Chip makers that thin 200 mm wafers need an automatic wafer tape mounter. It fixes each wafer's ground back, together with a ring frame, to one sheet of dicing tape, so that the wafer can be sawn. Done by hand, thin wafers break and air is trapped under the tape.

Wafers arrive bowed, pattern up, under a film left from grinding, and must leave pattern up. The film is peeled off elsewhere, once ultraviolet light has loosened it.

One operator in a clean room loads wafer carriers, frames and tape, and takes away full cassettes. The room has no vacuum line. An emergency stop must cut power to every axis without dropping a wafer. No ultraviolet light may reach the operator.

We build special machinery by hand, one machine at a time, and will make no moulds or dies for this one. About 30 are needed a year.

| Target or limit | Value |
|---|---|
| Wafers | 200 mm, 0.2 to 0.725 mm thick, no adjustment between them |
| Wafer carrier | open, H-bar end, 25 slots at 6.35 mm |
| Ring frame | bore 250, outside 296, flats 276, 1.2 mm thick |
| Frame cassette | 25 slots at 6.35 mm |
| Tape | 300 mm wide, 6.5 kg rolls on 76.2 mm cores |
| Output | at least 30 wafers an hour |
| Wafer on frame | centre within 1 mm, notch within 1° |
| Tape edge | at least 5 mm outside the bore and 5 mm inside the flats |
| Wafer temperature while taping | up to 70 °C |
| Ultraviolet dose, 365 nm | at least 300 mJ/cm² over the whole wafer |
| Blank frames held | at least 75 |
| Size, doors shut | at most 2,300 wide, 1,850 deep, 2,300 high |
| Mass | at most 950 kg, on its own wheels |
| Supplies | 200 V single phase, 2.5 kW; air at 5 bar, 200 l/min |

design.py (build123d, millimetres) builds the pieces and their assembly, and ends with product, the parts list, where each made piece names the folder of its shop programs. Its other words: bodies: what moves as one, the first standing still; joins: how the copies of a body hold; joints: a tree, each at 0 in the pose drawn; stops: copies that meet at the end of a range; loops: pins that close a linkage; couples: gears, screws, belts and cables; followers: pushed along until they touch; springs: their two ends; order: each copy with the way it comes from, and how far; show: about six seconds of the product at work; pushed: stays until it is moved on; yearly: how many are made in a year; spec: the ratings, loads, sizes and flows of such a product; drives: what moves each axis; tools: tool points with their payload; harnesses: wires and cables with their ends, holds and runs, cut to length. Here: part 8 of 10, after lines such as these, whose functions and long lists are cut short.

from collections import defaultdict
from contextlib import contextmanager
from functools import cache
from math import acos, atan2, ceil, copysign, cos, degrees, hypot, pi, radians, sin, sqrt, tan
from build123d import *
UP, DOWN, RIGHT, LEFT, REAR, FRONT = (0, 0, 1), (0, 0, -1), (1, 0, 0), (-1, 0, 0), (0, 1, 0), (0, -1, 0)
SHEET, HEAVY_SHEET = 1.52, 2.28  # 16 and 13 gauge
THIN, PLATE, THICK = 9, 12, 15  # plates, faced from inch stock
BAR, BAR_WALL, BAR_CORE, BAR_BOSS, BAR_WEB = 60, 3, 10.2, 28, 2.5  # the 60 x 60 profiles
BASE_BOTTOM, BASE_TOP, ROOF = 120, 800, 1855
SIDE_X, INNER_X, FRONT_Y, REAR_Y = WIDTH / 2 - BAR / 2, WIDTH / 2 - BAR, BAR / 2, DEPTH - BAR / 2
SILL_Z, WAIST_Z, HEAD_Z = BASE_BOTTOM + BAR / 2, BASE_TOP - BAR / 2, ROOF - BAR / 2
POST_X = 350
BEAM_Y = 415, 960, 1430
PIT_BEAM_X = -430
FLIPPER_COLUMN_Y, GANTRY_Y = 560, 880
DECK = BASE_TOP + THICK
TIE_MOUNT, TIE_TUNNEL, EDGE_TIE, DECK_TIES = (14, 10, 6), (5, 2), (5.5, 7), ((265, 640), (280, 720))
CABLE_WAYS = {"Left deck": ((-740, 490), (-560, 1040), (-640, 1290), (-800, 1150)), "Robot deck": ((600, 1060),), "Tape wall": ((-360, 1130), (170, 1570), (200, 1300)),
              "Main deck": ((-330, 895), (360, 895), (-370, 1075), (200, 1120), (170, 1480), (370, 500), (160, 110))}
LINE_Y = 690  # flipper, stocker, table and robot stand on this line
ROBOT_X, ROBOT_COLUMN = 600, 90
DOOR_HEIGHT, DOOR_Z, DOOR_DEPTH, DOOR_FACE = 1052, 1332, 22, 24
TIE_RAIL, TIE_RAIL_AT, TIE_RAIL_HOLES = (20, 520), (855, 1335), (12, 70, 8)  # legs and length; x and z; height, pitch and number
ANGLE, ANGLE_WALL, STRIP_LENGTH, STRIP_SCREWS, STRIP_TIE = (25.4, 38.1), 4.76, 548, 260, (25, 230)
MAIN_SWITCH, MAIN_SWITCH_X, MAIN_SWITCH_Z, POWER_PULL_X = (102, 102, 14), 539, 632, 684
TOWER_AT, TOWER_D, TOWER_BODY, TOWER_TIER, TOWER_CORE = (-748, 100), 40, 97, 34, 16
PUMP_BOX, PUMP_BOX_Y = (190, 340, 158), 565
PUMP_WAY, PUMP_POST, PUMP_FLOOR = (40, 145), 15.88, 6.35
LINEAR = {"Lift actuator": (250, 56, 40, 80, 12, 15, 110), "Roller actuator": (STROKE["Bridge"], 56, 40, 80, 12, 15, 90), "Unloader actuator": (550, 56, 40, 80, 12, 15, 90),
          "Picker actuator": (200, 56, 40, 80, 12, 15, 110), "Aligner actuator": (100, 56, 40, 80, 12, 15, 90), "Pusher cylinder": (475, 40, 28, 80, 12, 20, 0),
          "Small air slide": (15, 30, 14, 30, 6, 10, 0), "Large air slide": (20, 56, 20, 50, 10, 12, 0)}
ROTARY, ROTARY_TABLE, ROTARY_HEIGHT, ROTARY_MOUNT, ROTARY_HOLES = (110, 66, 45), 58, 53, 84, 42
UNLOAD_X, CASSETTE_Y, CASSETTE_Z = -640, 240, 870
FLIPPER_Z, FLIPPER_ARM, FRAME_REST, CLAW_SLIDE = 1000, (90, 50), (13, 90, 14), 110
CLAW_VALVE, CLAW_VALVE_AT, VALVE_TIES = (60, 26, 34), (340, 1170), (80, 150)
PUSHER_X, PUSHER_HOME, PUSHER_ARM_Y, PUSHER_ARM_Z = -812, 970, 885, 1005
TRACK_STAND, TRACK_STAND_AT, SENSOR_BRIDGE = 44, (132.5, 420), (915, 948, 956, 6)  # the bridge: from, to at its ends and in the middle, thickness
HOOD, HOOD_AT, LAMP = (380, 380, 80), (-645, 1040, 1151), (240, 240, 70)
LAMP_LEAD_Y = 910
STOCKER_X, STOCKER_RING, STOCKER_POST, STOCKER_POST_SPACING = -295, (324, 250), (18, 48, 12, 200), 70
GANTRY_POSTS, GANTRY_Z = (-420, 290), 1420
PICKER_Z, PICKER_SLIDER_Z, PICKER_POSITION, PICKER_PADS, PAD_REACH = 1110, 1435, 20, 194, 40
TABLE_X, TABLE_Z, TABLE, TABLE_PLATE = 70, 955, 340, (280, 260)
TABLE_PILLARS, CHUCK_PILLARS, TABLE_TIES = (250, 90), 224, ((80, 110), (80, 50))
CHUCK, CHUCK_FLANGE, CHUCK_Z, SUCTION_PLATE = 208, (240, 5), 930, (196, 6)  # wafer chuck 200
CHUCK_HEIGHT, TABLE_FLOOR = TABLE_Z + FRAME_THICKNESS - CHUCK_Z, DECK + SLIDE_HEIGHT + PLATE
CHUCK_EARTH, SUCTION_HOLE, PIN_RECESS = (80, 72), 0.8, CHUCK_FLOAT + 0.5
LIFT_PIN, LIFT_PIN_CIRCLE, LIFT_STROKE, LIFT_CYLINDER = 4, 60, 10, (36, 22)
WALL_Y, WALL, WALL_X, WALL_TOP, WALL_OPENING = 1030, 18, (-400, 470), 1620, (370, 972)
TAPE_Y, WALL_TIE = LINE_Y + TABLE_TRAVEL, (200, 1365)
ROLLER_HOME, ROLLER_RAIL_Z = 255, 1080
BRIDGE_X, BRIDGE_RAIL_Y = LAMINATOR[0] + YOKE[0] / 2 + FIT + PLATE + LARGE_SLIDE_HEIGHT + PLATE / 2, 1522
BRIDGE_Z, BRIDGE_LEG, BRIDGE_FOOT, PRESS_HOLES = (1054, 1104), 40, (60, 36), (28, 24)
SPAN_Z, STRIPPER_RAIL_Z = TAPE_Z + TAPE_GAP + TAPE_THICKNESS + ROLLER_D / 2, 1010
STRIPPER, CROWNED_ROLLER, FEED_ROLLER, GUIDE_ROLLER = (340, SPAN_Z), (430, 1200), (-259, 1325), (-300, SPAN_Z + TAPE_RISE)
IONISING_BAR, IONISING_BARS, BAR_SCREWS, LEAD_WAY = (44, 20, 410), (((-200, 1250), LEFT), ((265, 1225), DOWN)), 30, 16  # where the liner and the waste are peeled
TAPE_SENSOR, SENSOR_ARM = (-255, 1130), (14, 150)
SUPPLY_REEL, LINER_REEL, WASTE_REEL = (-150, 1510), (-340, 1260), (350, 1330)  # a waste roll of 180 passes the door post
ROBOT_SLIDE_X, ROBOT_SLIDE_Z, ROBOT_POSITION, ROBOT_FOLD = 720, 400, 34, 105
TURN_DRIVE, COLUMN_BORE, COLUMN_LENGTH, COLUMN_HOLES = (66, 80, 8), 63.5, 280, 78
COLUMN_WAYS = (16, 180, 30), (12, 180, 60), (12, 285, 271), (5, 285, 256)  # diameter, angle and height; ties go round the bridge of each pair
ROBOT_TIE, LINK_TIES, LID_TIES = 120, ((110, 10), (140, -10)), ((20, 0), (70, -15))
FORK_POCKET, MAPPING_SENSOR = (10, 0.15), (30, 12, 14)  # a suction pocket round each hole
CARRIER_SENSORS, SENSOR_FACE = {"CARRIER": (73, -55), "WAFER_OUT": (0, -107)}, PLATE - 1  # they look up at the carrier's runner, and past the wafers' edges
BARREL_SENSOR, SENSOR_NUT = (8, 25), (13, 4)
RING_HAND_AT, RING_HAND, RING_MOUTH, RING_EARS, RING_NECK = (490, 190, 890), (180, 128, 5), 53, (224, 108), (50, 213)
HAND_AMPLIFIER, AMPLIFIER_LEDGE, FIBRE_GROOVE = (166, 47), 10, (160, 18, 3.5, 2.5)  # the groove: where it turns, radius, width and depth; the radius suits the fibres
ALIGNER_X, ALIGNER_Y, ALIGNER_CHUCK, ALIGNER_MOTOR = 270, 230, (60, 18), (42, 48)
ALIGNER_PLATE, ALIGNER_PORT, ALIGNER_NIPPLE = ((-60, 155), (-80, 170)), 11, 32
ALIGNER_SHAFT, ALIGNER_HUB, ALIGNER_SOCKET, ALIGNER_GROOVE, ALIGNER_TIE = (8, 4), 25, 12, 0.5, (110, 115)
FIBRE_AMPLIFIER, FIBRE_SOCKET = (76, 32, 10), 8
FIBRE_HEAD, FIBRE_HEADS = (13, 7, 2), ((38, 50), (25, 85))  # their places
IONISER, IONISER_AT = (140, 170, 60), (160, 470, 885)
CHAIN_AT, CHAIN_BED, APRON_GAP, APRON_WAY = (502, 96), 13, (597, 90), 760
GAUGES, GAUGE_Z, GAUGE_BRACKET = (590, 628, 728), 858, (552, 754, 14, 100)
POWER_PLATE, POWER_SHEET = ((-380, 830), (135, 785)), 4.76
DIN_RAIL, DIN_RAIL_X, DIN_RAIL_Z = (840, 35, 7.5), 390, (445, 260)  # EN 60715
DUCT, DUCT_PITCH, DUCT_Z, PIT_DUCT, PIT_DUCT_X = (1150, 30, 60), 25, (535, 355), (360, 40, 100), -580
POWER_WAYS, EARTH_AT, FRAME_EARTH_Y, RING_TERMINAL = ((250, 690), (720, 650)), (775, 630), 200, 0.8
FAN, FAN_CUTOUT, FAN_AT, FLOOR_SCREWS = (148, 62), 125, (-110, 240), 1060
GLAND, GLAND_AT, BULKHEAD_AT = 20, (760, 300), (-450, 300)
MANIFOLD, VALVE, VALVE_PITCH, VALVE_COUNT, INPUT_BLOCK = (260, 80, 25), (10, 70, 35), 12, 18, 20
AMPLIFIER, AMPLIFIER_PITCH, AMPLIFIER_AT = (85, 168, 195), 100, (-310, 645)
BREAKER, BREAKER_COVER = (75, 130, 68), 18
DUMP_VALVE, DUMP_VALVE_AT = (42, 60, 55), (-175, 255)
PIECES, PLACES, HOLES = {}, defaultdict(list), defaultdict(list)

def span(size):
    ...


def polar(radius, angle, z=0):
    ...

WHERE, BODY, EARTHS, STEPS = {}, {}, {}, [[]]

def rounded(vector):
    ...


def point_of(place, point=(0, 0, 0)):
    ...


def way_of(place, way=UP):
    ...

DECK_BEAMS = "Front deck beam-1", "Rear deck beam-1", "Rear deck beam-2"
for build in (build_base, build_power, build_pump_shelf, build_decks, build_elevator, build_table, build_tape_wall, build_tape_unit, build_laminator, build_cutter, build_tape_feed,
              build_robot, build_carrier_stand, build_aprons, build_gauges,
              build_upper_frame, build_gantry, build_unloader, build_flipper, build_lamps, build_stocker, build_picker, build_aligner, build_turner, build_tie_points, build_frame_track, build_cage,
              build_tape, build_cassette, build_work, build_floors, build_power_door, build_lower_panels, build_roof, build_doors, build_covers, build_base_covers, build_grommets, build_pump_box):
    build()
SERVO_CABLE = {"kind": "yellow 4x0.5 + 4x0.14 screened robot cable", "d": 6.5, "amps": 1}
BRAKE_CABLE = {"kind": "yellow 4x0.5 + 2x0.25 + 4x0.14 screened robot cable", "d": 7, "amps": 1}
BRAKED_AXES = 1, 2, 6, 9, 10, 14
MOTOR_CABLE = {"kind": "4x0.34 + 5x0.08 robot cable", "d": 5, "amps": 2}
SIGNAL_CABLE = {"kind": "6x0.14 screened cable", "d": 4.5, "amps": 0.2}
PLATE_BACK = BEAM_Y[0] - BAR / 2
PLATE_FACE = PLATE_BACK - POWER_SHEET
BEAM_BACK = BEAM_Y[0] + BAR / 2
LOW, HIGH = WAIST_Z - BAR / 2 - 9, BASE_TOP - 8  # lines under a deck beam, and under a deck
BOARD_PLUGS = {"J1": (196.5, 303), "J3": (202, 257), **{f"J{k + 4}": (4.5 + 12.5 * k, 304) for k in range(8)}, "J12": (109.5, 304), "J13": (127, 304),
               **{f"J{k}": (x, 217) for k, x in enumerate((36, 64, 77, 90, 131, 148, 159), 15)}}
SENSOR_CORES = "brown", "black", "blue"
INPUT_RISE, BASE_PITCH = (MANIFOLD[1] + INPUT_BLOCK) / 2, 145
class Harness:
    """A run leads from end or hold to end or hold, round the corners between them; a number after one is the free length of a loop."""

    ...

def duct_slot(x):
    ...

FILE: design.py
def wire_cabinet():
    w = Harness("Mains lead", 20, after="Gland nut-1")
    outside, poles = w.open_end("supply", (*GLAND_AT, 65), UP), (duct_slot(MAIN_SWITCH_X), PLATE_FACE - 32)
    line = w.end("line", "Main breaker-1", "ferrule", (*poles, MAIN_SWITCH_Z + BREAKER[1] / 2 + BREAKER_COVER), UP, row=RIGHT, pitch=20)
    lid = Vector(GLAND_AT[0] - 10, PLATE_FACE - 66, DUCT_Z[1] - 8)
    jacket = w.jacket_end("jacket", rounded(lid + (0, 0, 20)), UP)
    w.run(outside, 40, w.fork((*GLAND_AT, BASE_BOTTOM - 15), UP, by="Mains gland-1"), w.mount("Wiring duct-2", rounded(lid), UP), 20, jacket)
    w.mains(outside, jacket, "L", "N", 10, 2.5, 10.5)
    y = PLATE_FACE - 5  # what stays live goes straight to the breaker's covered terminals, in a sleeve of its own and outside the ducts
    w.run(jacket, lid + (0, 0, 45), (770, lid.Y - 4, 430), w.mount("Wiring duct-1", (770, y - DUCT[2], DUCT_Z[0]), UP), (770, y - DUCT[2], 585), w.mount("Power plate-1", (680, y, 585), LEFT),
          (610, y, 585), w.mount("Power plate-1", (610, y, 680), UP), (610, y, 765), (*poles, 765), line, dressed=True, cover="orange sleeve")
    for net, colour in (("L", "brown"), ("N", "blue")):
        w.wire(net, f"2.5 mm2 {colour}", 10, jacket, line)
    earth = w.terminals("Earth bar-1", DOWN, 10, 38)
    w.wire("PE", "2.5 mm2 green-yellow", 0, jacket, w.run(jacket, lid + (0, 0, 42), w.spots[earth][0] + (0, 0, -26), earth, dressed=True))

    w = Harness("Cabinet wiring", 12)
    top, under = (lambda copy, shift=0, side=side: w.terminals(copy, side, shift) for side in (UP, DOWN))
    inlet, low_volts, safety, contacts = top("Terminal row-2", -50), under("Terminal row-1", 40), under("Safety relay-1"), top("Safety relay-1")
    breaker = w.end("load", "Main breaker-1", "ferrule", (*poles, MAIN_SWITCH_Z - BREAKER[1] / 2), DOWN, row=RIGHT, pitch=20)
    earth = w.earth("Power plate-1", DOWN)
    amplifiers, drivers = [under(f"Servo amplifier-{k}") for k in (5, 4, 3, 2, 1)], [top(f"Motor driver-{k}") for k in (5, 4, 3, 2, 1)]
    contactors, relays = [under(f"Contactor-{k}") for k in (2, 1)], [f"Heater relay-{k}" for k in (2, 1)]
    feed, branch = ({name: w.terminals("Branch breakers-1", side, shift, name=f"{name} breaker {word}") for name, shift in (("heater", -18), ("control", 0), ("drive", 36))} for side, word in ((DOWN, "in"), (UP, "out")))
    for mark, area, amps, *ends in ((1, 2.5, 10, breaker, top("Line filter-1")), (2, 2.5, 10, under("Line filter-1"), feed["drive"], feed["control"]),
                                    (3, 1.5, 8, branch["drive"], top("Contactor-2")), (4, 1.5, 8, *contactors), (5, 1.5, 6, feed["heater"], top("Contactor-1"), *amplifiers),
                                    (7, 0.75, 2, top("Power supply-1"), branch["control"], inlet)):
        w.wire(f"L{mark}", f"{area} mm2 black", amps, *ends)
        w.wire(f"N{mark}", f"{area} mm2 white", amps, *ends)
    for name, back, area, units in (("front", 35, 2.5, (earth, inlet, top("Line filter-1"), top("Power supply-1"))), ("rear", 29, 1.5, amplifiers)):
        bar = w.terminals("Earth bar-1", UP, -10, back, f"earth bar {name}")
        for pin, unit in enumerate(units, 1):  # each unit has an earth wire and a terminal of its own
            w.wire("PE", f"{area} mm2 green-yellow", 0, f"{bar}.{pin}", unit)
    w.wire("L6", "0.75 mm2 black", 2.1, branch["heater"], *map(top, relays))
    w.wire("N6", "0.75 mm2 white", 2.1, branch["heater"], inlet)
    for relay, plug, net in zip(relays, (w.plug("J18"), w.plug("J17")), ("LAMPS", "HEATER")):
        w.wire(f"L_{net}", "0.75 mm2 black", 1.5, top(relay), inlet)
        for pin, name in enumerate(("+24V", net), 1):
            w.wire(name, "AWG24 blue", 0.02, f"{plug}.{pin}", under(relay))
    supply, channels, controller, brakes = under("Power supply-1"), under("Circuit protector-1"), top("Controller-1", -50), top("Terminal row-1")
    dump = w.end("dump valve", "Dump valve-1", "ferrule", (DUMP_VALVE_AT[0], PLATE_FACE - 20, DUMP_VALVE_AT[1] + DUMP_VALVE[1] / 2), UP, row=RIGHT, pitch=4)
    w.wire("+24V_MAIN", "4 mm2 red", 12, supply, top("Circuit protector-1"))
    w.wire("GND", "4 mm2 blue", 12, supply, low_volts)
    for net, area, amps, *ends in (("+24V_MOTORS", 1.5, 6, channels, top("Contactor-2")), ("+24V_LINK", 1.5, 6, *contactors), ("+24V_SAFE", 1.5, 6, top("Contactor-1"), *drivers), ("+24V_SAFE", 1.0, 0.1, drivers[-1], dump),
                                   ("+24V_CONTROL", 1.0, 2, channels, controller), ("+24V_IO", 0.5, 0.8, channels, controller), ("+24V_RELAY", 0.5, 0.5, channels, safety),
                                   ("+24V_IN", 1.0, 2, channels, f"{w.plug('J1')}.1"), ("+24V_SERVOS", 1.0, 3, channels, low_volts), ("+24V_SERVOS", 0.5, 1, brakes, *amplifiers),
                                   ("+24V_SERVOS", 0.5, 2, f"{brakes}.3", contacts), ("+24V_BRAKES", 0.5, 2, contacts, *amplifiers)):
        w.wire(net, f"{area} mm2 red", amps, *ends)
    for area, amps, *ends in ((1.5, 6, low_volts, *drivers), (1.0, 0.1, drivers[-1], dump), (1.0, 3, supply, controller), (1.0, 0.5, low_volts, channels, safety), (1.0, 2, low_volts, "J1.2"), (1.0, 2, brakes, *amplifiers)):
        w.wire("GND", f"{area} mm2 blue", amps, *ends)
    for net, *ends in (("COIL1", safety, contactors[0]), ("COIL2", safety, contactors[1]), ("RESET_SAFETY", f"{w.plug('J13')}.1", safety), ("DRIVES_ON", "J13.2", safety),
                       ("FEEDBACK1", contacts, top("Contactor-1")), ("FEEDBACK2", *contactors), ("FEEDBACK3", top("Contactor-2"), contacts), ("TORQUE_ON", contacts, *amplifiers),
                       ("GND", "J13.3", *contactors), ("RS485_A", f"{w.plug('J3')}.1", "Controller-1 top", *drivers), ("RS485_B", "J3.2", "Controller-1 top", *drivers)):
        w.wire(net, "AWG24 blue", 0.2, *ends)
    upper = [name for name, (point, _) in w.spots.items() if point.Z > DIN_RAIL_Z[0]]
    lower = [name for name, (point, _) in w.spots.items() if point.Z < DIN_RAIL_Z[0]]
    y = PLATE_FACE - 32
    mouth = w.run(*w.duct(0, upper, 1)[:-1], w.fork((INNER_X - 20, y, DUCT_Z[0]), RIGHT), dressed=True)
    w.run(*w.duct(1, lower, 1), *[(INNER_X + 5, y, z) for z in DUCT_Z[::-1]], mouth, dressed=True, cover="grey sleeve")

    w = Harness("Fan lead", 12, after="Filter fan-1")
    ends = w.plug("J21"), w.lead("Filter fan-1", (FAN_AT[0] + FAN_CUTOUT / 2 - 0.2, FAN_AT[1] + 50, BASE_BOTTOM + 45), RIGHT)
    w.run(ends[0], *[(BOARD_PLUGS["J21"][0], y - 20, z) for z in (217, 165)], w.mount("Power plate-1", (60, PLATE_FACE - 2, 165), LEFT), ends[1], dressed=True)
    w.wire("+24V", "AWG24 red", 0.2, *ends)
    w.wire("GND", "AWG24 blue", 0.2, *ends)

    w = Harness("Frame earth", 20)
    ends = w.earth("Power plate-1", UP, 1), w.earth("Right rail-1", REAR)
    w.run(ends[0], w.mount("Power plate-1", (EARTH_AT[0], PLATE_FACE - 3, EARTH_AT[1] + 50), UP), (EARTH_AT[0], PLATE_FACE - 3, LOW), w.mount("Right rail-1", (INNER_X - 3, FRAME_EARTH_Y + 70, WAIST_Z), FRONT), ends[1], dressed=True)
    w.wire("PE", "2.5 mm2 green-yellow", 0, *ends)

    w = Harness("Door earth", 20, after="@power door")
    ends = w.earth("Right rail-1", DOWN, 1), w.earth("Power door-1", UP)
    w.run(ends[0], (INNER_X - 3, FRAME_EARTH_Y, 700), (793, 110, 700), (793, 31, 735), strip := w.tie("Hinge strip-1", point_of(WHERE["Hinge strip-1"], (*STRIP_TIE, ANGLE_WALL + 2.2)), DOWN), dressed=True)
    w.run(strip, 260, (770, 70, 600), (730, 50, 640), ends[1])
    w.wire("PE", "2.5 mm2 green-yellow flex", 0, *ends)

    w, (x, z), y = Harness("Valve ribbon", 8), BOARD_PLUGS["J15"], PLATE_FACE - DUCT[2] - 1
    ends = w.plug("J15", exit=DOWN), w.end("manifold", "Valve manifold-1", "lead", (-70, PLATE_FACE - 14, 405), DOWN, row=RIGHT)
    lid = w.fork((-70, y, DUCT_Z[1]), UP, by="tape", on="Wiring duct-2", row=RIGHT)
    w.run(ends[0], 325, (x, PLATE_FACE - 33, z - 25), (x, y, z - 25), (x, y, 260), (-70, y, 260), lid, 92, (-70, y, 385), (-70, PLATE_FACE - 14, 385), ends[1], dressed=True)
    w.cable({"kind": "ribbon 20-way", "cores": [[f"VALVE{k}" if k <= 18 else "+24V", str(k), str(k), "grey", 0.2] for k in range(1, 21)]}, *ends)

    w, out = Harness("Input block cable", 20), point_of(WHERE["Valve manifold-1"], (VALVE_COUNT * VALVE_PITCH / 2, INPUT_RISE, 46))
    ends = w.terminals("Controller-1", UP, -100, 46), w.lead("Valve manifold-1", out, RIGHT)
    x, z = w.spots[ends[0]][0].X, DUCT_Z[1]
    w.run(ends[0], (x, out[1], z), (duct_slot(-25), out[1], z), (duct_slot(-25), *out[1:]), ends[1])
    w.cores(*ends, ("+24V_IO", "GND", "RS485_A", "RS485_B"), ("brown", "blue", "white", "green"), 0.25, 4.5, 0.3, "grey screened")

    sockets = [("Controller-1", (250, PLATE_FACE - 97.5, 275))] + [(f"Servo amplifier-{k}", point_of(WHERE[f"Servo amplifier-{k}"], (x, -50, AMPLIFIER[2]))) for k in (5, 4, 3, 2, 1) for x in (15, -15)]
    for k, pair in enumerate(zip(sockets[::2], sockets[1::2]), 1):
        w = Harness(f"Servo bus {k}", 30)
        ends = [w.end(name, copy, "RJ45", point, FRONT) for name, (copy, point) in zip(("out", "in"), pair)]
        w.run(ends[0], *[(x, PLATE_FACE - AMPLIFIER[2] - 62, z) for _, (x, _, z) in pair], ends[1])
        w.cable({"kind": "green Cat6 patch cable", "d": 5}, *ends)


def servo_sockets(w, axes, hold, shift):
    """Three plugs on each amplifier; their cables turn back to the hold."""
    x, _, z = w.spots[hold][0]
    sockets = []
    for axis in axes:
        copy = f"Servo amplifier-{(axis + 2) // 3}"
        sockets.append(w.end(f"axis {axis}", copy, f"Mini-Fit 2x{4 + (axis in BRAKED_AXES)}", point_of(WHERE[copy], (shift, (axis - 1) % 3 * 25 - 25, AMPLIFIER[2])), FRONT, keyed="by label", fitted_in_place=True))
        w.run(sockets[-1], w.spots[sockets[-1]][0] + Vector(FRONT) * 50, (x, 125, z), hold)
    return sockets


def servo_cables(w, sockets, motors):
    for socket, motor in zip(sockets, motors):
        w.cable(BRAKE_CABLE if int(socket.split()[1]) in BRAKED_AXES else SERVO_CABLE, socket, motor)

def wire_servos():
    w = Harness("Left servo cables", 40)
    pit = w.mount("Pit beam-1", (PIT_BEAM_X, 230, LOW - 2), REAR)
    sockets = servo_sockets(w, range(1, 7), pit, 0)
    front = w.run(pit, w.beam(0, PIT_BEAM_X, 9), cover="ties")
    duct = [w.mount("Pit duct-1", (PIT_DUCT_X - x, BEAM_Y[0] - 10, SILL_Z + 36), LEFT) for x in span(PIT_DUCT[0] - 10)]
    w.run(front, (PIT_BEAM_X, 500, LOW), (-360, 450, 560), w.mount("Power plate-1", (-360, PLATE_BACK + 4, 300), DOWN), (-360, BEAM_Y[0] - 10, SILL_Z + 36), duct[0])
    motors = [w.run(w.run(*duct, duct="Pit duct-1"), (-807, BEAM_Y[0] - 10, SILL_Z + 36), (-807, 340, 280), w.motor("Elevator actuator case-1", (-807, 260, 280), REAR)),
              w.run(pit, (PIT_BEAM_X, 400, LOW - 2), w.mount(DECK_BEAMS[0], (-600, 400, LOW + 5), LEFT), w.mount(DECK_BEAMS[0], (-740, 400, LOW + 5), LEFT), (-790, 400, LOW), (-835, 360, LOW - 10), w.mount("Left rail-1", (-836, 360, 790), UP), (-836, 360, 840), (-SIDE_X, 526, 840),
                    *[w.mount("Flipper column-1", (-SIDE_X, 526, z), UP) for z in (890, 1100, 1310)], (-SIDE_X, 526, 1370), (-790, 520, 1370), (-790, 614, 1370), w.motor("Lift actuator case-1", (-849, 614, 1370), RIGHT)),
              w.run(front, w.deck(-520, 700), (-610, 880, LOW), w.beam(1, -610), (UNLOAD_X, 1290, LOW), (UNLOAD_X, 1290, 840), w.motor("Unloader actuator case-1", (UNLOAD_X, 1215, 840), REAR))]
    middle = w.run(front, *[w.deck(-400, y, rise=9) for y in (570, 700)])
    wall = w.run(middle, w.deck(-400, 800, rise=7), (-400, 890, LOW), w.beam(1, -400, 7), (-370, 1075, LOW), w.fork((-370, 1075, 830), UP))
    motors += [w.run(wall, w.motor("Roller actuator case-2", (-330, 1054, ROLLER_RAIL_Z - 21), DOWN)), w.run(wall, w.motor("Roller actuator case-1", (-245, 1054, STRIPPER_RAIL_Z - 21), DOWN))]
    carriage = w.chain([middle, w.deck(-375, 790, (0.3, 1, 0)), (-338, 900, LOW), (-338, 900, 840), (-405, 914, 890), *[w.mount("Gantry post-1", (-405, 914, z), UP) for z in (930, 1340)], (-405, 935, 1410), (-405, 920, 1468)], "Carriage chain-1", "Long tow post-1", -4)
    motors.append(w.run(carriage, (-340, 872, 1580), (-375, 872, 1680), (-400, 780, 1690), (-400, 756, 1590), w.motor("Picker actuator case-1", (STOCKER_X - 21, 756, 1590), LEFT)))
    servo_cables(w, sockets, motors)

    w = Harness("Right servo cables", 40)
    x, z = POWER_WAYS[0]
    side = w.mount("Servo amplifier-5", (205, 230, z), REAR)
    sockets = servo_sockets(w, (7, 8, 9, 10, 11, 13, 14), side, -25)
    behind = w.run(side, (205, 260, z), (x, 340, z), w.fork((x, 420, z), REAR), cover="ties")
    middle = w.run(behind, w.deck(x, 640, rise=9), cover="ties")
    post = w.run(middle, (x, 700, HIGH - 2), (352, 888, LOW - 10), (352, 888, 850), *[w.mount("Gantry post-2", (327, GANTRY_Y, z), UP) for z in (1000, 1260)])
    robot = w.run(behind, w.deck(480, 570, RIGHT, rise=7), (710, 617, HIGH), *[w.mount("Robot base-1", (710, 617, z), DOWN) for z in (720, 620)],
                  w.tie("Robot base-1", (710, 617.5, ROBOT_SLIDE_Z + ROBOT_TIE), DOWN))
    motors = [w.run(middle, (x, 880, LOW), w.beam(1, x), w.deck(x, 1200), (170, 1360, LOW), w.beam(2, 170), (170, 1480, LOW), (170, 1480, 850), w.motor("Table actuator case-1", (TABLE_X + 20, 1475, 850), RIGHT)),
              w.run(post, (329, 850, 1310), (310, 825, 1345), w.motor("Carriage actuator case-1", (265, 817, GANTRY_Z - 20), DOWN)),
              w.run(post, (327, GANTRY_Y, 1570), (170, 940, 1570), (170, 1070, 1570), w.motor("Brake servo case-1", (TABLE_X + 20, 1070, 1570), RIGHT)),
              w.run(robot, w.mount("Robot base-1", (710, 621, 350), DOWN), (687, 615, 235), w.motor("Brake servo case-2", (687, LINE_Y - 20, 235), FRONT)),
              w.run(robot, 430, (700, 590, 420), (650, 560, 380), (605, 570, 460), w.motor("Turn drive case-1", (ROBOT_X, LINE_Y - TURN_DRIVE[0] / 2, 514), FRONT)),
              w.run(behind, (x, 495, z), (380, 495, z), (380, 495, 845), w.motor("Aligner actuator case-1", (ALIGNER_X + 21, 462, 845), RIGHT)),
              w.run(behind, (x, 480, z), w.mount(DECK_BEAMS[0], (560, 450, 760), RIGHT), (798, 472, LOW), (798, 472, 860), *[w.mount("Turner column-1", (850, 449, z), UP) for z in (980, 1200)],
                    (850, 449, 1285), (790, 455, 1285), (790, 361, 1285), w.motor("Lift actuator case-2", (849, 361, 1285), LEFT))]
    servo_cables(w, sockets, motors)

    w = Harness("Reach servo cable", 40)
    side = w.mount("Servo amplifier-5", (196, 230, z - 15), REAR)
    socket, = servo_sockets(w, [12], side, -25)
    w.cable(SERVO_CABLE, socket, w.run(side, (196, 260, z - 15), (x, 340, z - 10), (x, 420, z - 10), w.tie("Main deck-1", (*DECK_TIES[0], BASE_TOP - 4), REAR), 520, (x + 15, 730, 720), (330, 710, 570), (450, LINE_Y, 590),
                                       w.tie("Robot column-1", (ROBOT_X - 45, LINE_Y, 611), RIGHT), (ROBOT_X + 10, LINE_Y, 614), w.lead("Reach motor case-1", (ROBOT_X + 10, LINE_Y, 739), DOWN)))


def rear_way(w, way):
    """From a duct's right mouth through the power plate to the front deck beam."""
    x, z = POWER_WAYS[1]
    return w.run(*way[:-1], (INNER_X, *way[-1][1:]), (INNER_X, 320, z), (x, 320, z), (x, 470, z), (x - 60, 470, 755), w.mount(DECK_BEAMS[0], (x - 140, BEAM_BACK + w.rise, 760), LEFT))


def wire_tape_unit():
    w, face = Harness("Tape motor cables", 25, 6), WALL_Y - WALL - 7
    drivers = [w.terminals(f"Motor driver-{k}", UP, back=46) for k in (1, 2, 3, 5)] + [w.terminals("Controller-1", UP, 80, 46)]
    wall = w.run(rear_way(w, w.duct(1, drivers, 1, 46)), (410, 453, 770), w.deck(410, 680), (368, 900, LOW), (368, 900, 880), w.mount("Tape wall-1", (345, face, 1100), UP))
    middle = w.run(wall, (345, face, 1200), w.mount("Tape wall-1", (260, face, 1200), LEFT))
    left = w.run(middle, w.mount("Tape wall-1", (50, face, 1200), LEFT), w.mount("Tape wall-1", (-100, face, 1200), LEFT))
    motors = [w.run(middle, (200, 975, 1200), (200, 975, 1300), (200, WALL_Y + 4, 1300), w.tie("Tape wall-1", (WALL_TIE[0], WALL_Y + 3, WALL_TIE[1]), UP),
                    440, (205, 1095, 1460), (200, 1175, 1400), (165, 1208, 1325), w.lead("Gearmotor case-3", (TABLE_X + 30, 1210, 1322), RIGHT)),
              w.run(left, (-200, 930, 1170), (LINER_REEL[0], 930, 1170), w.lead("Gearmotor case-1", (LINER_REEL[0], 930, LINER_REEL[1] - 30), DOWN)),
              w.run(wall, w.lead("Gearmotor case-2", (WASTE_REEL[0], 930, WASTE_REEL[1] - 30), DOWN)),
              w.run(left, (-170, 965, 1200), (FEED_ROLLER[0], 930, 1280), w.lead("Gearmotor case-4", (FEED_ROLLER[0], 930, FEED_ROLLER[1] - 30), DOWN))]
    for ends in zip(drivers, motors):
        w.cable(MOTOR_CABLE, *ends)
    brake = w.run(left, (SUPPLY_REEL[0], face, 1200), w.mount("Tape wall-1", (SUPPLY_REEL[0], face + 4, 1350), UP), w.lead("Powder brake case-1", (SUPPLY_REEL[0], 970, SUPPLY_REEL[1] - 30), DOWN))
    w.cores(drivers[4], brake, ("BRAKE", "GND"), ("brown", "blue"), 0.34, 4, 0.5)

    w, y = Harness("Tape sensor and bar leads", 18), face + 3
    inputs, supply = w.inputs("inputs", 105, 20), w.inputs("outputs", 80, 20)
    wall = w.run(rear_way(w, w.duct(1, [inputs, supply], 1, 24)), (395, 449, 770), w.deck(395, 680), (358, 905, LOW), (358, 905, 880), w.mount("Tape wall-1", (320, y, 1100), UP))
    left = w.run(wall, (320, y, 1120), *[w.mount("Tape wall-1", (x, y, 1120), LEFT) for x in (280, -170)])
    for k, (((x, z), _), start) in enumerate(zip(IONISING_BARS, (left, wall)), 1):
        plug = w.run(start, (x, y - 35, z - 50), (x, y - 35, z), w.end(f"bar {k}", f"Ionising bar-{k}", "M8 3", (x, WALL_Y, z), FRONT))
        w.cores(supply, plug, ("IONISE", "GND"), ("brown", "blue"), 0.25, amps=0.2)
    (x, z), sensor = CABLE_WAYS["Tape wall"][0], w.flat_lead("Flat sensor-1")
    w.watch(inputs, w.run(left, (TAPE_SENSOR[0], y - 10, 1120), w.mount("Tape wall-1", (-300, y, z), LEFT), (x, y, z), (x, WALL_Y + 40, z), (w.spots[sensor][0].X, WALL_Y + 40, z), sensor), "TAPE")

    w = Harness("Roller press lines", 16, after="Tow post-2")
    way = [w.riser(w.sensed(9), 470, -230), w.deck(-250, 680), (-322, 900, LOW), (-322, 900, 880), w.mount("Tape wall-1", (-265, face + 2, 1050), UP), (-265, face + 2, 1150),
           *[w.mount("Tape wall-1", (x, face + 2, 1150), RIGHT) for x in (-130, 100)], (186, 985, 1150), (186, 985, 1295), (186, 1046, 1295), w.mount("Tape wall-1", (152, WALL_Y + 5, 1215), DOWN), (152, 1042, 1174)]
    x, z = BRIDGE_X - PLATE / 2 - 5, BRIDGE_Z[1] - 14
    bridge = w.run(w.chain(way, "Hose chain-1", "Tow post-2", 7, 7), (ROLLER_HOME, 1058, 1120), (ROLLER_HOME, 1106, 1120), w.mount("Roller bridge-1", (x, 1180, z), REAR))
    w.cylinder(9, [bridge, (x - 5, 1230, z)], "Large air slide case-1", (x - 5, TAPE_Y - LINEAR["Large air slide"][1] / 2, z), FRONT, DOWN)


def wire_table():
    w = Harness("Table lines", 25, 8, "Lift cylinder case-1")
    chuck, table, heater, sensor = w.valve(12), w.valve(13), w.terminals("Terminal row-2", UP, 10, 38), w.terminals("Controller-1", UP, 30, 46)
    earth = w.terminals("Terminal row-2", UP, 35, 38, "earth")
    mouth = w.duct(0, [heater, earth], 1, 46)
    w.run(*w.duct(1, [sensor], 1, 46), (INNER_X + 5, PLATE_FACE - 46, DUCT_Z[1]), (INNER_X + 20, 440, 500), (700, 470, 740), behind := rear_way(w, mouth))
    middle = w.run(behind, (190, 453, 770), w.deck(190, 700))
    w.run(w.riser([*w.sensed(10, 11), chuck, table], 420, -140), (-140, 520, LOW), w.deck(20, 560, RIGHT), (190, 560, HIGH), middle)
    moving = w.chain([middle, (200, 860, LOW), w.beam(1, 200), (200, 1120, LOW), (205, 1120, 835), (230, 1095, 826)], "Table chain-1", "Tow post-1")
    floor, locator = WHERE["Table plate-1"], WHERE["Small air slide case-1"]
    plate = w.run(moving, (230, 850, 896), (150, 850, 896), w.tie("Table plate-1", point_of(floor, (*TABLE_TIES[0], PLATE + 9)), FRONT))
    inner = w.run(plate, w.tie("Table plate-1", point_of(floor, (*TABLE_TIES[1], PLATE + 8)), FRONT))
    w.cylinder(10, [inner, (150, LINE_Y, 895)], "Lift cylinder case-1", (TABLE_X + LIFT_CYLINDER[0] / 2, LINE_Y - 4, 895), RIGHT, REAR)
    w.cylinder(11, [w.run(inner, (200, 659, 891), w.tie("Table pillar-3", (200, 659, 914), UP)), (200, 659, 934), (233, 627, 934)], "Small air slide case-1", point_of(locator, (10, -15, 6)), way_of(locator, FRONT), way_of(locator, LEFT))
    w.hoses(chuck, w.run(inner, (160, LINE_Y, 915), w.elbow(1)), 1)
    del w.ends["Elbow fitting-1"]["after"]  # pushed in before the chuck is set down
    w.hoses(table, w.run(inner, w.mount("Table plate-1", (130, 620, TABLE_FLOOR + 3), FRONT), (130, 559, 925), w.elbow(2)), 1)
    w.hoses(table, w.run(moving, (230, 840, 900), (150, 830, 925), w.elbow(3)), 1)
    w.mains(heater, w.run(plate, (130, 745, 895), w.end("mat", "Chuck heater-1", "lead", (125, 740, CHUCK_Z - 2), DOWN)), "L_HEATER", "N6", 1.5, 0.5, 5)
    w.cores(sensor, w.run(plate, (110, 760, 895), w.end("probe", "Chuck heater-1", "lead", (100, 760, CHUCK_Z - 2), DOWN)), ("PT_A", "PT_B", "PT_C"), ("red", "white", "white"))
    w.wire("PE", "1.0 mm2 green-yellow flex", 0, earth, w.run(moving, (230, 840, 900), (TABLE_X + CHUCK_EARTH[0], 840, 912), (TABLE_X + CHUCK_EARTH[0], 800, CHUCK_Z - 2), w.earth("Chuck body-1", REAR)))
    del w.ends["Chuck body-1 earth"]["after"]


def wire_frame_handling():
    w = Harness("Picker hoses", 20, 5)
    valves = [w.valve(8)]
    way = [w.riser(valves, 445, -290), w.deck(-300, 680), (-332, 885, LOW), (-332, 885, 860), *[w.mount("Gantry post-1", (-384, GANTRY_Y, z), UP) for z in (980, 1140)],
           w.mount("Gantry post-1", (-384, 900, 1320), UP), (-384, 920, 1380), (-384, 920, 1465), (-340, 863, 1458)]
    carriage = w.chain(way, "Carriage chain-1", "Long tow post-1", 5)
    picker = w.chain([carriage, (-330, 863, 1579), (-365, 863, 1612), (-365.5, 818, 1612), w.mount("Picker back-1", (-365.5, 786, 1580), (0, 1, 1)), (-365.5, 771, 1565), (-346, 771, 1520)], "Picker chain-1", "Tow post-5")
    fork = w.run(picker, (-346, 737, 1385), (-372, 728, 1400), (-368, 716, 1362), w.tie("Tow post-5", (-359, 713, 1330), DOWN))
    plate = w.run(fork, (-360, 716, 1270), (-360, 714, 1205), (-360, 665, PICKER_Z + 14), w.mount("Picker plate-1", (STOCKER_X, 665, PICKER_Z + 14), RIGHT))
    for k, place in enumerate(PLACES["Suction stem"], 1):
        x, y, z = point_of(place, (0, 0, 52))
        way = [fork, (-362, 716, 1290), (x, 713, z + 85), (x, y, z + 60)] if x < STOCKER_X else [plate, (x, 665, PICKER_Z + 14), (x, 670, z + 50), (x, y, z + 50)]
        w.hoses(valves[0], w.run(*way, w.ports(f"Suction stem-{k}", (x, y, z), UP, RIGHT)), 1, "green", "3x2")

    w = Harness("Unloader lines", 18, 9, "Tie mount-3")
    vacuum = w.valve(3)
    front = w.riser([*w.sensed(1, 2, 4, 5), vacuum], 400, -330)
    w.rise = 7
    rear = w.run(front, w.deck(-480, 700), (-560, 880, LOW), w.beam(1, -560))
    deck = w.run(front, (-330, 490, LOW), w.deck(-540, 490, LEFT), (-740, 490, LOW), (-740, 490, 830), w.deck(-750, 570, side=UP))
    w.rise = 5.5
    stage = w.chain([rear, (-560, 1040, LOW), (-560, 1040, 830), w.deck(-590, 930, FRONT, UP)], "Hose chain-2", "Tow post-3")
    case = w.run(stage, (-590, 714, 884), (-590, 736, 933), w.saddle("unloader"))
    w.cylinder(2, [case, (-665, 736, 932), (-672, 770, 895), (UNLOAD_X, 770, 895)], "Rotary cylinder case-1", (UNLOAD_X, LINE_Y + ROTARY[0] / 2, 895), REAR, RIGHT)
    neck = w.run(case, 245, (-700, 730, 931), (-714, 680, 932), (-690, 642, 935), w.saddle("unloader neck", 4.5))
    w.hoses(vacuum, w.run(neck, w.elbow(6)), 1)
    w.hoses(vacuum, w.run(neck, (-605, 651, 943), (-605, 724, 944), (-655, 724, 944), w.elbow(7)), 1)
    column = w.run(rear, (-560, 1100, LOW), (-800, 1150, LOW), (-800, 1150, 840), w.mount("Left rail-1", (-SIDE_X, 1040, BASE_TOP + 5), FRONT), (-850, 916, 805),
                   w.mount("Gantry column-1", (-850, 915, 880), UP), (-850, 916, 950), (-835, 916, 950),
                   w.mount("Gantry column-1", (-835, GANTRY_Y, 965), FRONT), (-835, 830, 965), (-SIDE_X, 838, 995), w.saddle("gantry column"))
    w.cylinder(1, [column, 455, (-SIDE_X, 832, 1220), (-SIDE_X, 770, 1275), (-SIDE_X, 705, 1200)], "Rotary cylinder case-2", (-SIDE_X, LINE_Y, FLIPPER_Z + ROTARY[0] / 2), UP, LEFT, colour="yellow")
    w.cylinder(4, [deck, (-750, 620, 825)], "Pusher cylinder case-1", (PUSHER_X + 20, 620, 825), RIGHT, REAR)
    post = w.chain([deck, w.deck(-765, 720, side=UP)], "Hose chain-3", "Tow post-4")
    arm = w.run(post, (-776, 940, 883), w.tie("Pusher post-1", (-799.5, 935, 954), UP), (-799.5, 893, 1030), w.tie("Pusher arm-1", (-740, 879, 1025), RIGHT))
    w.cylinder(5, [arm, (-680, 867, 1032)], "Small air slide case-2", (-655, 867, 1032), LEFT, DOWN)

    w = Harness("Left lines", 20, 5.5, "Claw valve-1")
    plugs = [w.plug(reference) for reference in ("J10", "J16", "J19")]
    edge = w.mount("Power plate-1", (-370, PLATE_FACE - 6, 640), UP)
    w.run(*w.gather([*w.sensed(6), w.socket(7)], 480), (-370, 303, 480), edge)
    w.run(*w.duct(1, plugs, -1, 36)[:-1], (-370, PLATE_FACE - 46, DUCT_Z[1]), edge)
    beam = w.run(edge, (-370, PLATE_FACE - 6, 710), (-420, 370, 715), w.mount(DECK_BEAMS[0], (-520, 425, LOW + 3), LEFT))
    w.sensor(plugs[0], w.run(beam, (-570, 425, LOW + 3), (-570, 500, LOW + 3), w.deck(-350, 700, rise=2), w.deck(-330, 820, rise=2), (-326, 890, HIGH - 20), (-326, 890, 830), w.lead("Flat sensor-2", (STOCKER_X, 829, DECK + 3), REAR)), "STOCKER")
    column = w.run(beam, w.mount(DECK_BEAMS[0], (-720, 425, LOW + 3), LEFT), (-834, 374, LOW - 5), w.mount("Left rail-1", (-834, 374, 790), UP), (-834, 374, 840), (-880, 524, 870), w.mount("Flipper column-1", (-880, 524, 1080), UP))
    w.hoses("valve 6", w.run(column, (-880, 524, 1230), (-817, 440, 1230), (-817, 410, 1175), w.ports("Claw valve-1", (-817, CLAW_VALVE_AT[0] + 30, 1175), REAR)), 1, "yellow")
    w.cores(plugs[1], w.run(column, (-880, 524, 1260), (-792, 340, 1260), w.lead("Claw valve-1", (-792, CLAW_VALVE_AT[0], CLAW_VALVE_AT[1] + 50), UP)), ("+24V", "CLAWS"), SENSOR_CORES, jacket="yellow")
    tower = w.run(column, *[w.mount("Flipper column-1", (-880, 527, z), UP) for z in (1400, 1720)], (-880, 527, 1792), w.mount("Left head rail-1", (-860, 300, HEAD_Z - 33), FRONT),
                  (*TOWER_AT, 1785), w.end("tower", "Tower body-1", "JST XH 4", (*TOWER_AT, ROOF + SHEET + 30), DOWN, fitted_in_place=True))
    w.cores(plugs[2], tower, ("+24V", "GREEN", "AMBER", "RED"), ("grey", "green", "orange", "red"), d=4)
    valve = w.ports("Claw valve-1", (-817, CLAW_VALVE_AT[0] + 12, CLAW_VALVE_AT[1] - 29), DOWN, REAR, "outlets")
    near, far = (w.tie("Valve bracket-1", (-827.5, CLAW_VALVE_AT[0] + x, CLAW_VALVE_AT[1]), REAR) for x in VALVE_TIES)
    w.run(valve, (-817, 352, 1110), (-827.5, 395, 1110), (-827.5, 395, 1170), near, cover="ties")
    w.run(column, (-880, 524, 1110), (-827.5, 395, 1125), (-827.5, 395, 1170), near)
    arm = w.run(near, far, 370, (-815, 580, 1205), (-806, 655, 1150), w.saddle("flipper", 6), cover="grey spiral")
    w.cylinder(6, [arm, (-768, 633, 988), (-740, 633, 988)], "Small air slide case-3", (-740, LINE_Y - 15, 986), FRONT, RIGHT, valve=valve)
    middle = w.run(arm, (-768, 633, 988), w.tie("Flipper arm-1", (UNLOAD_X, 668, 989), RIGHT))
    w.cylinder(7, [middle, (-550, 640, 986), (-494, 640, 984)], "Small air slide case-4", (-494, LINE_Y - 15, 984), FRONT, beside=LEFT, valve=valve)

    w = Harness("Lamp and pump cables", 22, 5.5)
    sources = [w.end(name, "Terminal row-2", "ferrule", (x, PLATE_FACE - 18, DIN_RAIL_Z[0] + 25), UP, row=RIGHT, pitch=5) for name, x in (("lamps", 725), ("pump", 750))]
    left = w.run(rear_way(w, w.duct(0, sources, 1, 14)), *[w.mount(DECK_BEAMS[0], (x, 452, 785), LEFT) for x in (300, 0, -300)], (-620, 452, 785), w.deck(-640, 620))
    x, y, _ = point_of(WHERE["Pump floor-1"], (*PUMP_WAY, 0))
    w.mains(sources[1], w.run(left, (-640, y, HIGH), (-800, y, 688), (x + 6, y, 688), (x + 6, y, 850), w.end("motor", "Vacuum pump-1", "JST VH 3", (x - 10, PUMP_BOX_Y + 100, 850), REAR)), "L7", "N7", 0.4)
    x, y, z = HOOD_AT
    hood = w.run(left, (-700, 880, LOW), w.beam(1, -700, 3), (-808, 1158, LOW), (-808, 1158, 850), (-SIDE_X, 914, 900), w.mount("Gantry column-1", (-SIDE_X, 914, 1120), UP), (-SIDE_X, 916, 1215), (-820, 916, 1215),
                 w.mount("Lamp beam-1", (-740, 899, 1215), RIGHT), (x, LAMP_LEAD_Y, 1215), w.fork((x, LAMP_LEAD_Y, z - SHEET), DOWN, by="Grommet-1"), (x, LAMP_LEAD_Y, z - 35), (x + 105, y - 175, z - 25),
                 w.end("lamp", "Ultraviolet lamp-1", "ferrule", (x + 105, y - LAMP[1] / 2, z - 25), FRONT, row=RIGHT, pitch=5, fitted_in_place=True))
    w.mains(sources[0], hood, "L_LAMPS", "N6", 0.6)


def wire_supplies():
    regulator, manifold = WHERE["Filter regulator-1"], WHERE["Valve manifold-1"]
    w = Harness("Air inlet hose", 30, after="Gland nut-2")
    ends = w.ports("Air bulkhead-1", point_of(WHERE["Air bulkhead-1"], (0, 0, 29)), UP, RIGHT), w.ports("Filter regulator-1", point_of(regulator, (-21, 0, 36)), LEFT)
    w.hoses(ends[0], w.run(ends[0], (*BULKHEAD_AT, 270), ends[1]), 1, "blue", "8x5")
    w = Harness("Air supply hose", 30)
    inlet, outlet = (point_of(WHERE["Dump valve-1"], (x, 15, 36)) for x in span(DUMP_VALVE[0]))
    ends = w.ports("Filter regulator-1", point_of(regulator, (21, 0, 36)), RIGHT), w.ports("Dump valve-1", inlet, LEFT)
    w.hoses(ends[0], w.run(*ends), 1, "blue", "8x5")

    w = Harness("Drive air hose", 30)
    ends = w.ports("Dump valve-1", outlet, RIGHT), w.ports("Valve manifold-1", point_of(manifold, (120, -25, 25)), FRONT)
    w.hoses(ends[0], w.run(ends[0], (-110, PLATE_FACE - 36, 270), (-90, 280, 300), (-60, 290, 420), ends[1]), 1, "blue", "8x5")

    w = Harness("Holding air hose", 22)
    ends = w.ports("Filter regulator-1", point_of(regulator, (21, -15, 50)), RIGHT), w.ports("Valve manifold-1", point_of(manifold, (-120, -25, 25)), FRONT)
    w.hoses(ends[0], w.run(ends[0], (-235, PLATE_FACE - 50, 255), (-235, 275, 290), (-300, 310, 370), (-300, 310, 420), ends[1]), 1, "blue", "6x4")

    w = Harness("Vacuum switch lead", 15)
    ends = w.socket(14), w.lead("Vacuum switch-1", point_of(WHERE["Vacuum switch-1"], (0, 0, 18)), FRONT)
    w.watch(ends[0], w.run(ends[0], *[(w.spots[name][0].X, PLATE_FACE - 105, w.spots[name][0].Z) for name in ends], ends[1]), "FORK_UNDER_VAC")

    w = Harness("Pressure switch lead", 20)
    ends = w.plug("J11"), w.lead("Filter regulator-1", point_of(regulator, (21, 15, 52)), RIGHT)
    x, z = BOARD_PLUGS["J11"]
    w.sensor(ends[0], w.run(ends[0], (x, PLATE_FACE - 75, z), (-25, PLATE_FACE - 75, z), (-25, PLATE_FACE - 2, z + 25), w.mount("Power plate-1", (-55, PLATE_FACE - 2, z + 25), LEFT), ends[1]), "AIR_OK")
    w = Harness("Vacuum hose", 30)
    x, y, _ = point_of(WHERE["Pump floor-1"], (*PUMP_WAY, 0))
    ends = w.ports("Valve manifold-1", point_of(manifold, (-130, 25, 14)), LEFT), w.ports("Vacuum pump-1", (x - 20, PUMP_BOX_Y + 100, 910), REAR)
    w.hoses(ends[0], w.run(ends[0], (-480, PLATE_FACE - 14, 470), (-480, 355, 700), (-480, 365, LOW + 3), w.beam(0, -480, 6), w.deck(-660, 600), (-660, y, HIGH), (-800, y, 672), (x - 6, y, 672), (x - 6, y, 910), ends[1]), 1, "blue", "8x5")


def along_beam(w, valves, z, x, last):
    """From valves to the back of the front deck beam, and along it to the right."""
    return w.run(w.riser(valves, z, x), (x, 470, LOW), *[w.mount(DECK_BEAMS[0], (u, BEAM_BACK + w.rise, 760), RIGHT) for u in range(20, last, 300)])


def apron_way(w, way, dx, **more):
    """From the lower duct's right mouth up the back of the front rail; gives the holds on both rails, and a corner over the apron."""
    x, y = APRON_WAY + dx, BAR + w.rise + 1
    rail = w.mount("Right rail-1", (INNER_X + 25 + dx, 250, LOW + 8 - w.rise), FRONT)
    w.run(*way[:-1], (INNER_X + 25 + dx, *way[-1][1:]), (INNER_X + 25 + dx, 330, LOW + 2), rail, **more)
    return rail, w.run(rail, (INNER_X + 25 + dx, 190, LOW + 2), (x, y, LOW), w.mount("Front rail-1", (x, y, BASE_TOP - 10), UP), **more), (x, y, 825)


def wire_wafer_handling():
    w = Harness("Fork hoses", 14)
    valves, (upper, fore) = [w.valve(14), w.valve(18), w.socket(13)], (WHERE[f"{link} link-1"] for link in ("Upper", "Fore"))
    column = WHERE["Robot column-1"]
    (_, low, bottom), (_, high, top) = COLUMN_WAYS[1:3]
    inside = [point_of(column, polar(r, angle, z)) for r, angle, z in ((10, low, bottom), (26, ROBOT_FOLD + 180, 130), (26, ROBOT_FOLD + 180, top - 25), (26, ROBOT_FOLD + 180, top))]
    wrist = w.run(w.riser(valves, 410, -110), w.deck(100, 600, RIGHT), w.tie("Main deck-1", (*DECK_TIES[1], BASE_TOP - 4), RIGHT), 470, (360, 740, 740), (380, 720, 610), (480, LINE_Y, 620),
                  w.tie("Robot column-1", point_of(column, polar(45, low, bottom)), RIGHT), *inside, w.tie("Robot column-1", point_of(column, polar(45, high, top)), polar(1, high)),
                  172, point_of(upper, (80, 75, -26)), w.tie("Upper link-1", point_of(upper, (*LINK_TIES[0], -5)), way_of(upper, FRONT)), point_of(upper, (110, -10, -5)),
                  w.tie("Upper link-1", point_of(upper, (*LINK_TIES[1], -5)), way_of(upper, RIGHT)), 300, point_of(upper, (235, -25, -10)), point_of(upper, (255, -25, 35)), point_of(fore, (-60, 0, 42)),
                  *[w.tie("Fore link lid-1", point_of(fore, (*spot, 35)), way_of(fore, RIGHT)) for spot in LID_TIES],
                  170, (730, 650, 975), (735, 690, 985), w.tie("Fork holder-1", (695, LINE_Y, 971), LEFT))
    w.hoses(valves[0], w.run(wrist, (670, LINE_Y, 975), (665, 650, 983), (635, 650, 983), w.elbow(4)), 1, "blue")
    w.hoses(valves[1], w.run(wrist, (675, LINE_Y, 975), (680, 730, 983), (651, 730, 983), w.elbow(5)), 1, "blue")
    x, y, z = point_of(WHERE["Mapping sensor-1"], (MAPPING_SENSOR[0] / 2, 0, MAPPING_SENSOR[2] / 2))
    w.watch(valves[2], w.run(wrist, (675, LINE_Y, 972), (675, 650, 968), (x, 650, z + 3), w.lead("Mapping sensor-1", (x, y, z), FRONT)), "MAPPING")

    w = Harness("Aligner lines", 18, 5)
    valves, plugs, driver = [w.valve(15), *w.sensed(16)], [w.plug(reference) for reference in ("J8", "J9", "J20")], w.terminals("Motor driver-4", UP, back=20)
    below = w.fork((362, 505, 780), UP)
    w.run(rear_way(w, w.duct(1, [*plugs, driver], 1, 16)), (450, 470, 760), (362, 505, LOW), below)
    beam = along_beam(w, valves, 430, -170, 300)
    w.run(beam, (200, 452, 755), (362, 505, LOW), below)
    w.cores(plugs[2], w.run(below, (362, 505, 835), w.deck(280, 535, LEFT, UP, 2), (IONISER_AT[0] + 50, 535, 820), (IONISER_AT[0] + 50, 535, 900), w.lead("Ioniser-1", (IONISER_AT[0] + 50, 500, 900), REAR)), ("+24V", "GND"), ("brown", "blue"), 0.25, amps=0.5)
    jackets = w.jacket_end("jackets", (CHAIN_AT[0], 445, 824), FRONT)  # only the fine-stranded cores go round the chain's tight bend
    stage = w.run(w.chain([below, (362, 505, 830), w.deck(450, 480, RIGHT, UP), (CHAIN_AT[0], 480, 824), jackets], "Aligner chain-1", "Chain bracket-1"), (CHAIN_AT[0], 300, 857), (535, 345, 857), w.fork((535, 345, 880), UP))
    for k, (plug, net) in enumerate(zip(plugs, ("ALIGNER_FIBRE", "PRESS_FIBRE")), 1):
        amplifier = w.run(stage, (535, 345, 905), (535, 301.5 + 10 * k, 905), w.lead(f"Fibre amplifier-{k}", (500, 301.5 + 10 * k, 905), RIGHT))
        w.stripped({"kind": "black 3x0.14 robot cable", "d": 3.5}, plug, jackets, amplifier, [(name, colour, "AWG26", 0.1) for name, colour in zip(("+24V", net, "GND"), SENSOR_CORES)])
    plate = w.run(stage, (535, 345, 930), (440, 345, 930), w.tie("Aligner plate-1", point_of(WHERE["Aligner plate-1"], (*ALIGNER_TIE, THIN + 5)), LEFT))
    w.hoses(valves[0], w.run(plate, (340, 345, 885), (340, ALIGNER_Y, 887), w.ports("Aligner motor case-1", point_of(WHERE["Aligner motor case-1"], (ALIGNER_NIPPLE, 0, ALIGNER_PORT)), RIGHT)), 1, "blue", "3x2")
    motor = w.run(plate, (ALIGNER_X, 345, 890), w.lead("Aligner motor case-1", (ALIGNER_X, ALIGNER_Y + ALIGNER_MOTOR[0] / 2, 890), REAR))
    cores = [(f"PHASE_{mark}", "yellow", "AWG22", 2) for mark in ("A1", "A2", "B1", "B2")] + [(f"ENCODER_{mark}", "black", "AWG28", 0.05) for mark in ("5V", "0V", "A", "B", "Z")]
    w.stripped({"kind": "yellow " + MOTOR_CABLE["kind"], "d": MOTOR_CABLE["d"]}, driver, jackets, motor, cores)
    press = w.run(beam, *[w.mount(DECK_BEAMS[0], (x, 451, 760), RIGHT) for x in (320, 620)], (778, 472, LOW), (778, 472, 860), w.mount("Turner column-1", (835, 435, 1000), UP), (835, 435, 1210),
                  *[w.tie("Cage beam-1", (x, 435, 1210), LEFT) for x in (770, 640, 510, 380)])
    w.cylinder(16, [press, (330, 437, 1210), (330, 437, 1150), (330, 378, 1070)], "Large air slide case-2", (ALIGNER_X + 28, 378, 1070), RIGHT, DOWN, colour="blue")

    w = Harness("Edge sensor cable", 25)
    ends = w.lead("Edge sensor-1", (ALIGNER_X - 15, 110, 925), LEFT), w.end("controller", "Controller-1", "pluggable 3.81 6", (300, PLATE_FACE - 97.5, 275), FRONT)
    w.cable(SIGNAL_CABLE, ends[0], w.run(ends[0], (160, 110, 925), (160, 110, 750), *[w.mount("Panel post-2", (POST_X, BAR + 3, z), DOWN) for z in (600, 350)], (300, BAR + 20, 275), ends[1]))

    w = Harness("Turner lines", 16, 6)
    taps, plugs = [w.valve(k, 25) for k in (12, 14, 8)], [w.plug(f"J{k}") for k in (4, 5, 6, 7)]
    rail, apron, corner = apron_way(w, w.duct(1, plugs, 1, 48), -8)
    w.run(along_beam(w, [*w.sensed(17), w.valve(7), *taps], 460, -200, 700), (INNER_X + 17, 452, LOW), rail)
    row = w.run(apron, corner, w.mount("Turner apron-1", (680, 100, BASE_TOP + 8), LEFT))
    for k, (x, valve, plug, net) in enumerate(zip(GAUGES, taps, plugs, ("CHUCK_VAC", "FORK_VAC", "PICKER_VAC")), 1):
        start = [row, (x, 85, 812)] if k < 3 else [apron]
        w.hoses(valve, w.run(*start, (x, 85, GAUGE_Z), w.ports(f"Vacuum gauge-{k}", (x, 53, GAUGE_Z), REAR)), 1)
        w.sensor(plug, w.run(*start, (x + 10, 75, GAUGE_Z - 10), w.lead(f"Vacuum gauge-{k}", (x + 10, 39, GAUGE_Z - 10), REAR)), net, "yellow")
    case = w.run(apron, corner, (845, 72, 870), w.saddle("turner loop"), 445, (860, 85, 1100), (838, 165, 1140), (822, 248, 1050), w.saddle("turner back"))
    w.cylinder(17, [case, (815, 264, 868)], "Rotary cylinder case-3", (815, 245, 868), REAR, RIGHT)
    wrist = w.run(case, (820, 257, 880), (785, 255, 880), w.saddle("turner face", 4), 275, (780, 190, 988), (765, 125, 950), w.saddle("wrist", 4))
    w.hoses("valve 7", w.run(wrist, (752, 222, 940), (746, 222, 858), (742, 156, 858), (726, 150.5, 881.5), w.elbow(8)), 1, "green")
    w.hoses("valve 7", w.run(wrist, (755, 240, 925), (745, 239.5, 881.5), w.elbow(9)), 1, "green")
    w.sensor(plugs[3], w.run(wrist, (755, 237, 935), (725, 237, 897.5), w.lead("Fibre amplifier-3", (694, 237, 897.5), RIGHT)), "HAND_FIBRE")


def wire_cassette_sensors():
    w, y, z = Harness("Cassette sensor leads", 12, 3), TRACK_STAND_AT[1] - TRACK_STAND / 2 - SENSOR_BRIDGE[3] - 3, SENSOR_BRIDGE[0] + 16
    inputs, edge = w.inputs("inputs", -75, 20), POWER_PLATE[0][0] + 18
    hold = w.run(*w.duct(1, [inputs], -1, 16), (edge - 10, PLATE_FACE - 8, DUCT_Z[1] + 5), w.mount("Power plate-1", (edge, PLATE_FACE - 3, 410), UP), w.mount("Power plate-1", (edge, PLATE_FACE - 3, 590), UP),
                 (-470, PLATE_BACK - 3, 690), w.mount(DECK_BEAMS[0], (-470, PLATE_BACK - 3, WAIST_Z + 20), UP), (-470, PLATE_BACK - 3, DECK + 10),
                 w.mount("Track stand-2", (-498.5, 408, 860), UP), (-498.5, y - 2, 900), (-498.5, y - 2, z), w.mount("Sensor bridge-1", (UNLOAD_X + 105, y, z), LEFT))
    for copy, net, onward in (("Side sensor-1", "FRAME_OUT", 30), ("Flat sensor-4", "SLOT_FULL", -70), ("Flat sensor-3", "CASSETTE", None)):
        w.watch(inputs, w.run(hold, w.flat_lead(copy)), net)
        if onward:
            hold = w.run(hold, w.mount("Sensor bridge-1", (UNLOAD_X + onward, y, z), LEFT))

    w, (x, y) = Harness("Carrier sensor leads", 15, 3), CABLE_WAYS["Robot deck"][0]
    inputs = w.inputs("inputs", 55, 20)
    hold = w.run(rear_way(w, w.duct(1, [inputs], 1, 24)), (425, 448, 770), *[w.deck(425, v) for v in (600, 840)], (425, 900, LOW), w.beam(1, 425), (425, y, LOW), w.deck(520, y, RIGHT), (x, y, HIGH), w.fork((x, y, DECK + 10), UP))
    for k, net in enumerate(CARRIER_SENSORS, 1):
        point = point_of(WHERE[f"Barrel sensor-{k}"], (0, 0, -BARREL_SENSOR[1]))
        w.watch(inputs, w.run(hold, w.lead(f"Barrel sensor-{k}", point, DOWN)), net)


def wire_fibres():
    """A sending and a receiving fibre from each amplifier to the head that looks at the wafer."""
    x, y, z = Vector(RING_HAND_AT) + (0, 0, RING_HAND[2] / 2 - 1.2)
    corner = FIBRE_GROOVE[0]
    for number, name in enumerate(("Aligner", "Press", "Hand"), 1):
        w = Harness(f"{name} fibres", 30)
        start, head = (w.lead(copy, point_of(WHERE[copy], point), way_of(WHERE[copy], out))
                       for copy, point, out in ((f"Fibre amplifier-{number}", (-FIBRE_AMPLIFIER[0] / 2 - FIBRE_SOCKET, 4, 5), LEFT), (f"Fibre head-{number}", (FIBRE_HEAD[0] / 2, 0, 1.5), RIGHT)))
        loop = [(582, 233, 897), (582, 292, z), (x + corner, 292, z), w.fork((x + corner, y + 22, z), FRONT, by="glue", on="Ring hand-1"),
                (x + corner, y, z), w.fork((x + corner - 22, y, z), LEFT, by="glue", on="Ring hand-1")] if name == "Hand" else []
        w.run(start, *loop, head)
        for _ in range(2):
            w.cable({"kind": "black plastic fibre", "d": 1}, start, head)

def on_tie_rail(w, slot):
    _, pitch, count = TIE_RAIL_HOLES
    return w.tie("Tie rail-1", (TIE_RAIL_AT[0] - 4, SHEET + TIE_RAIL[0] - 7 - DOOR_FACE, TIE_RAIL_AT[1] + pitch * (slot - (count - 1) / 2)), UP)
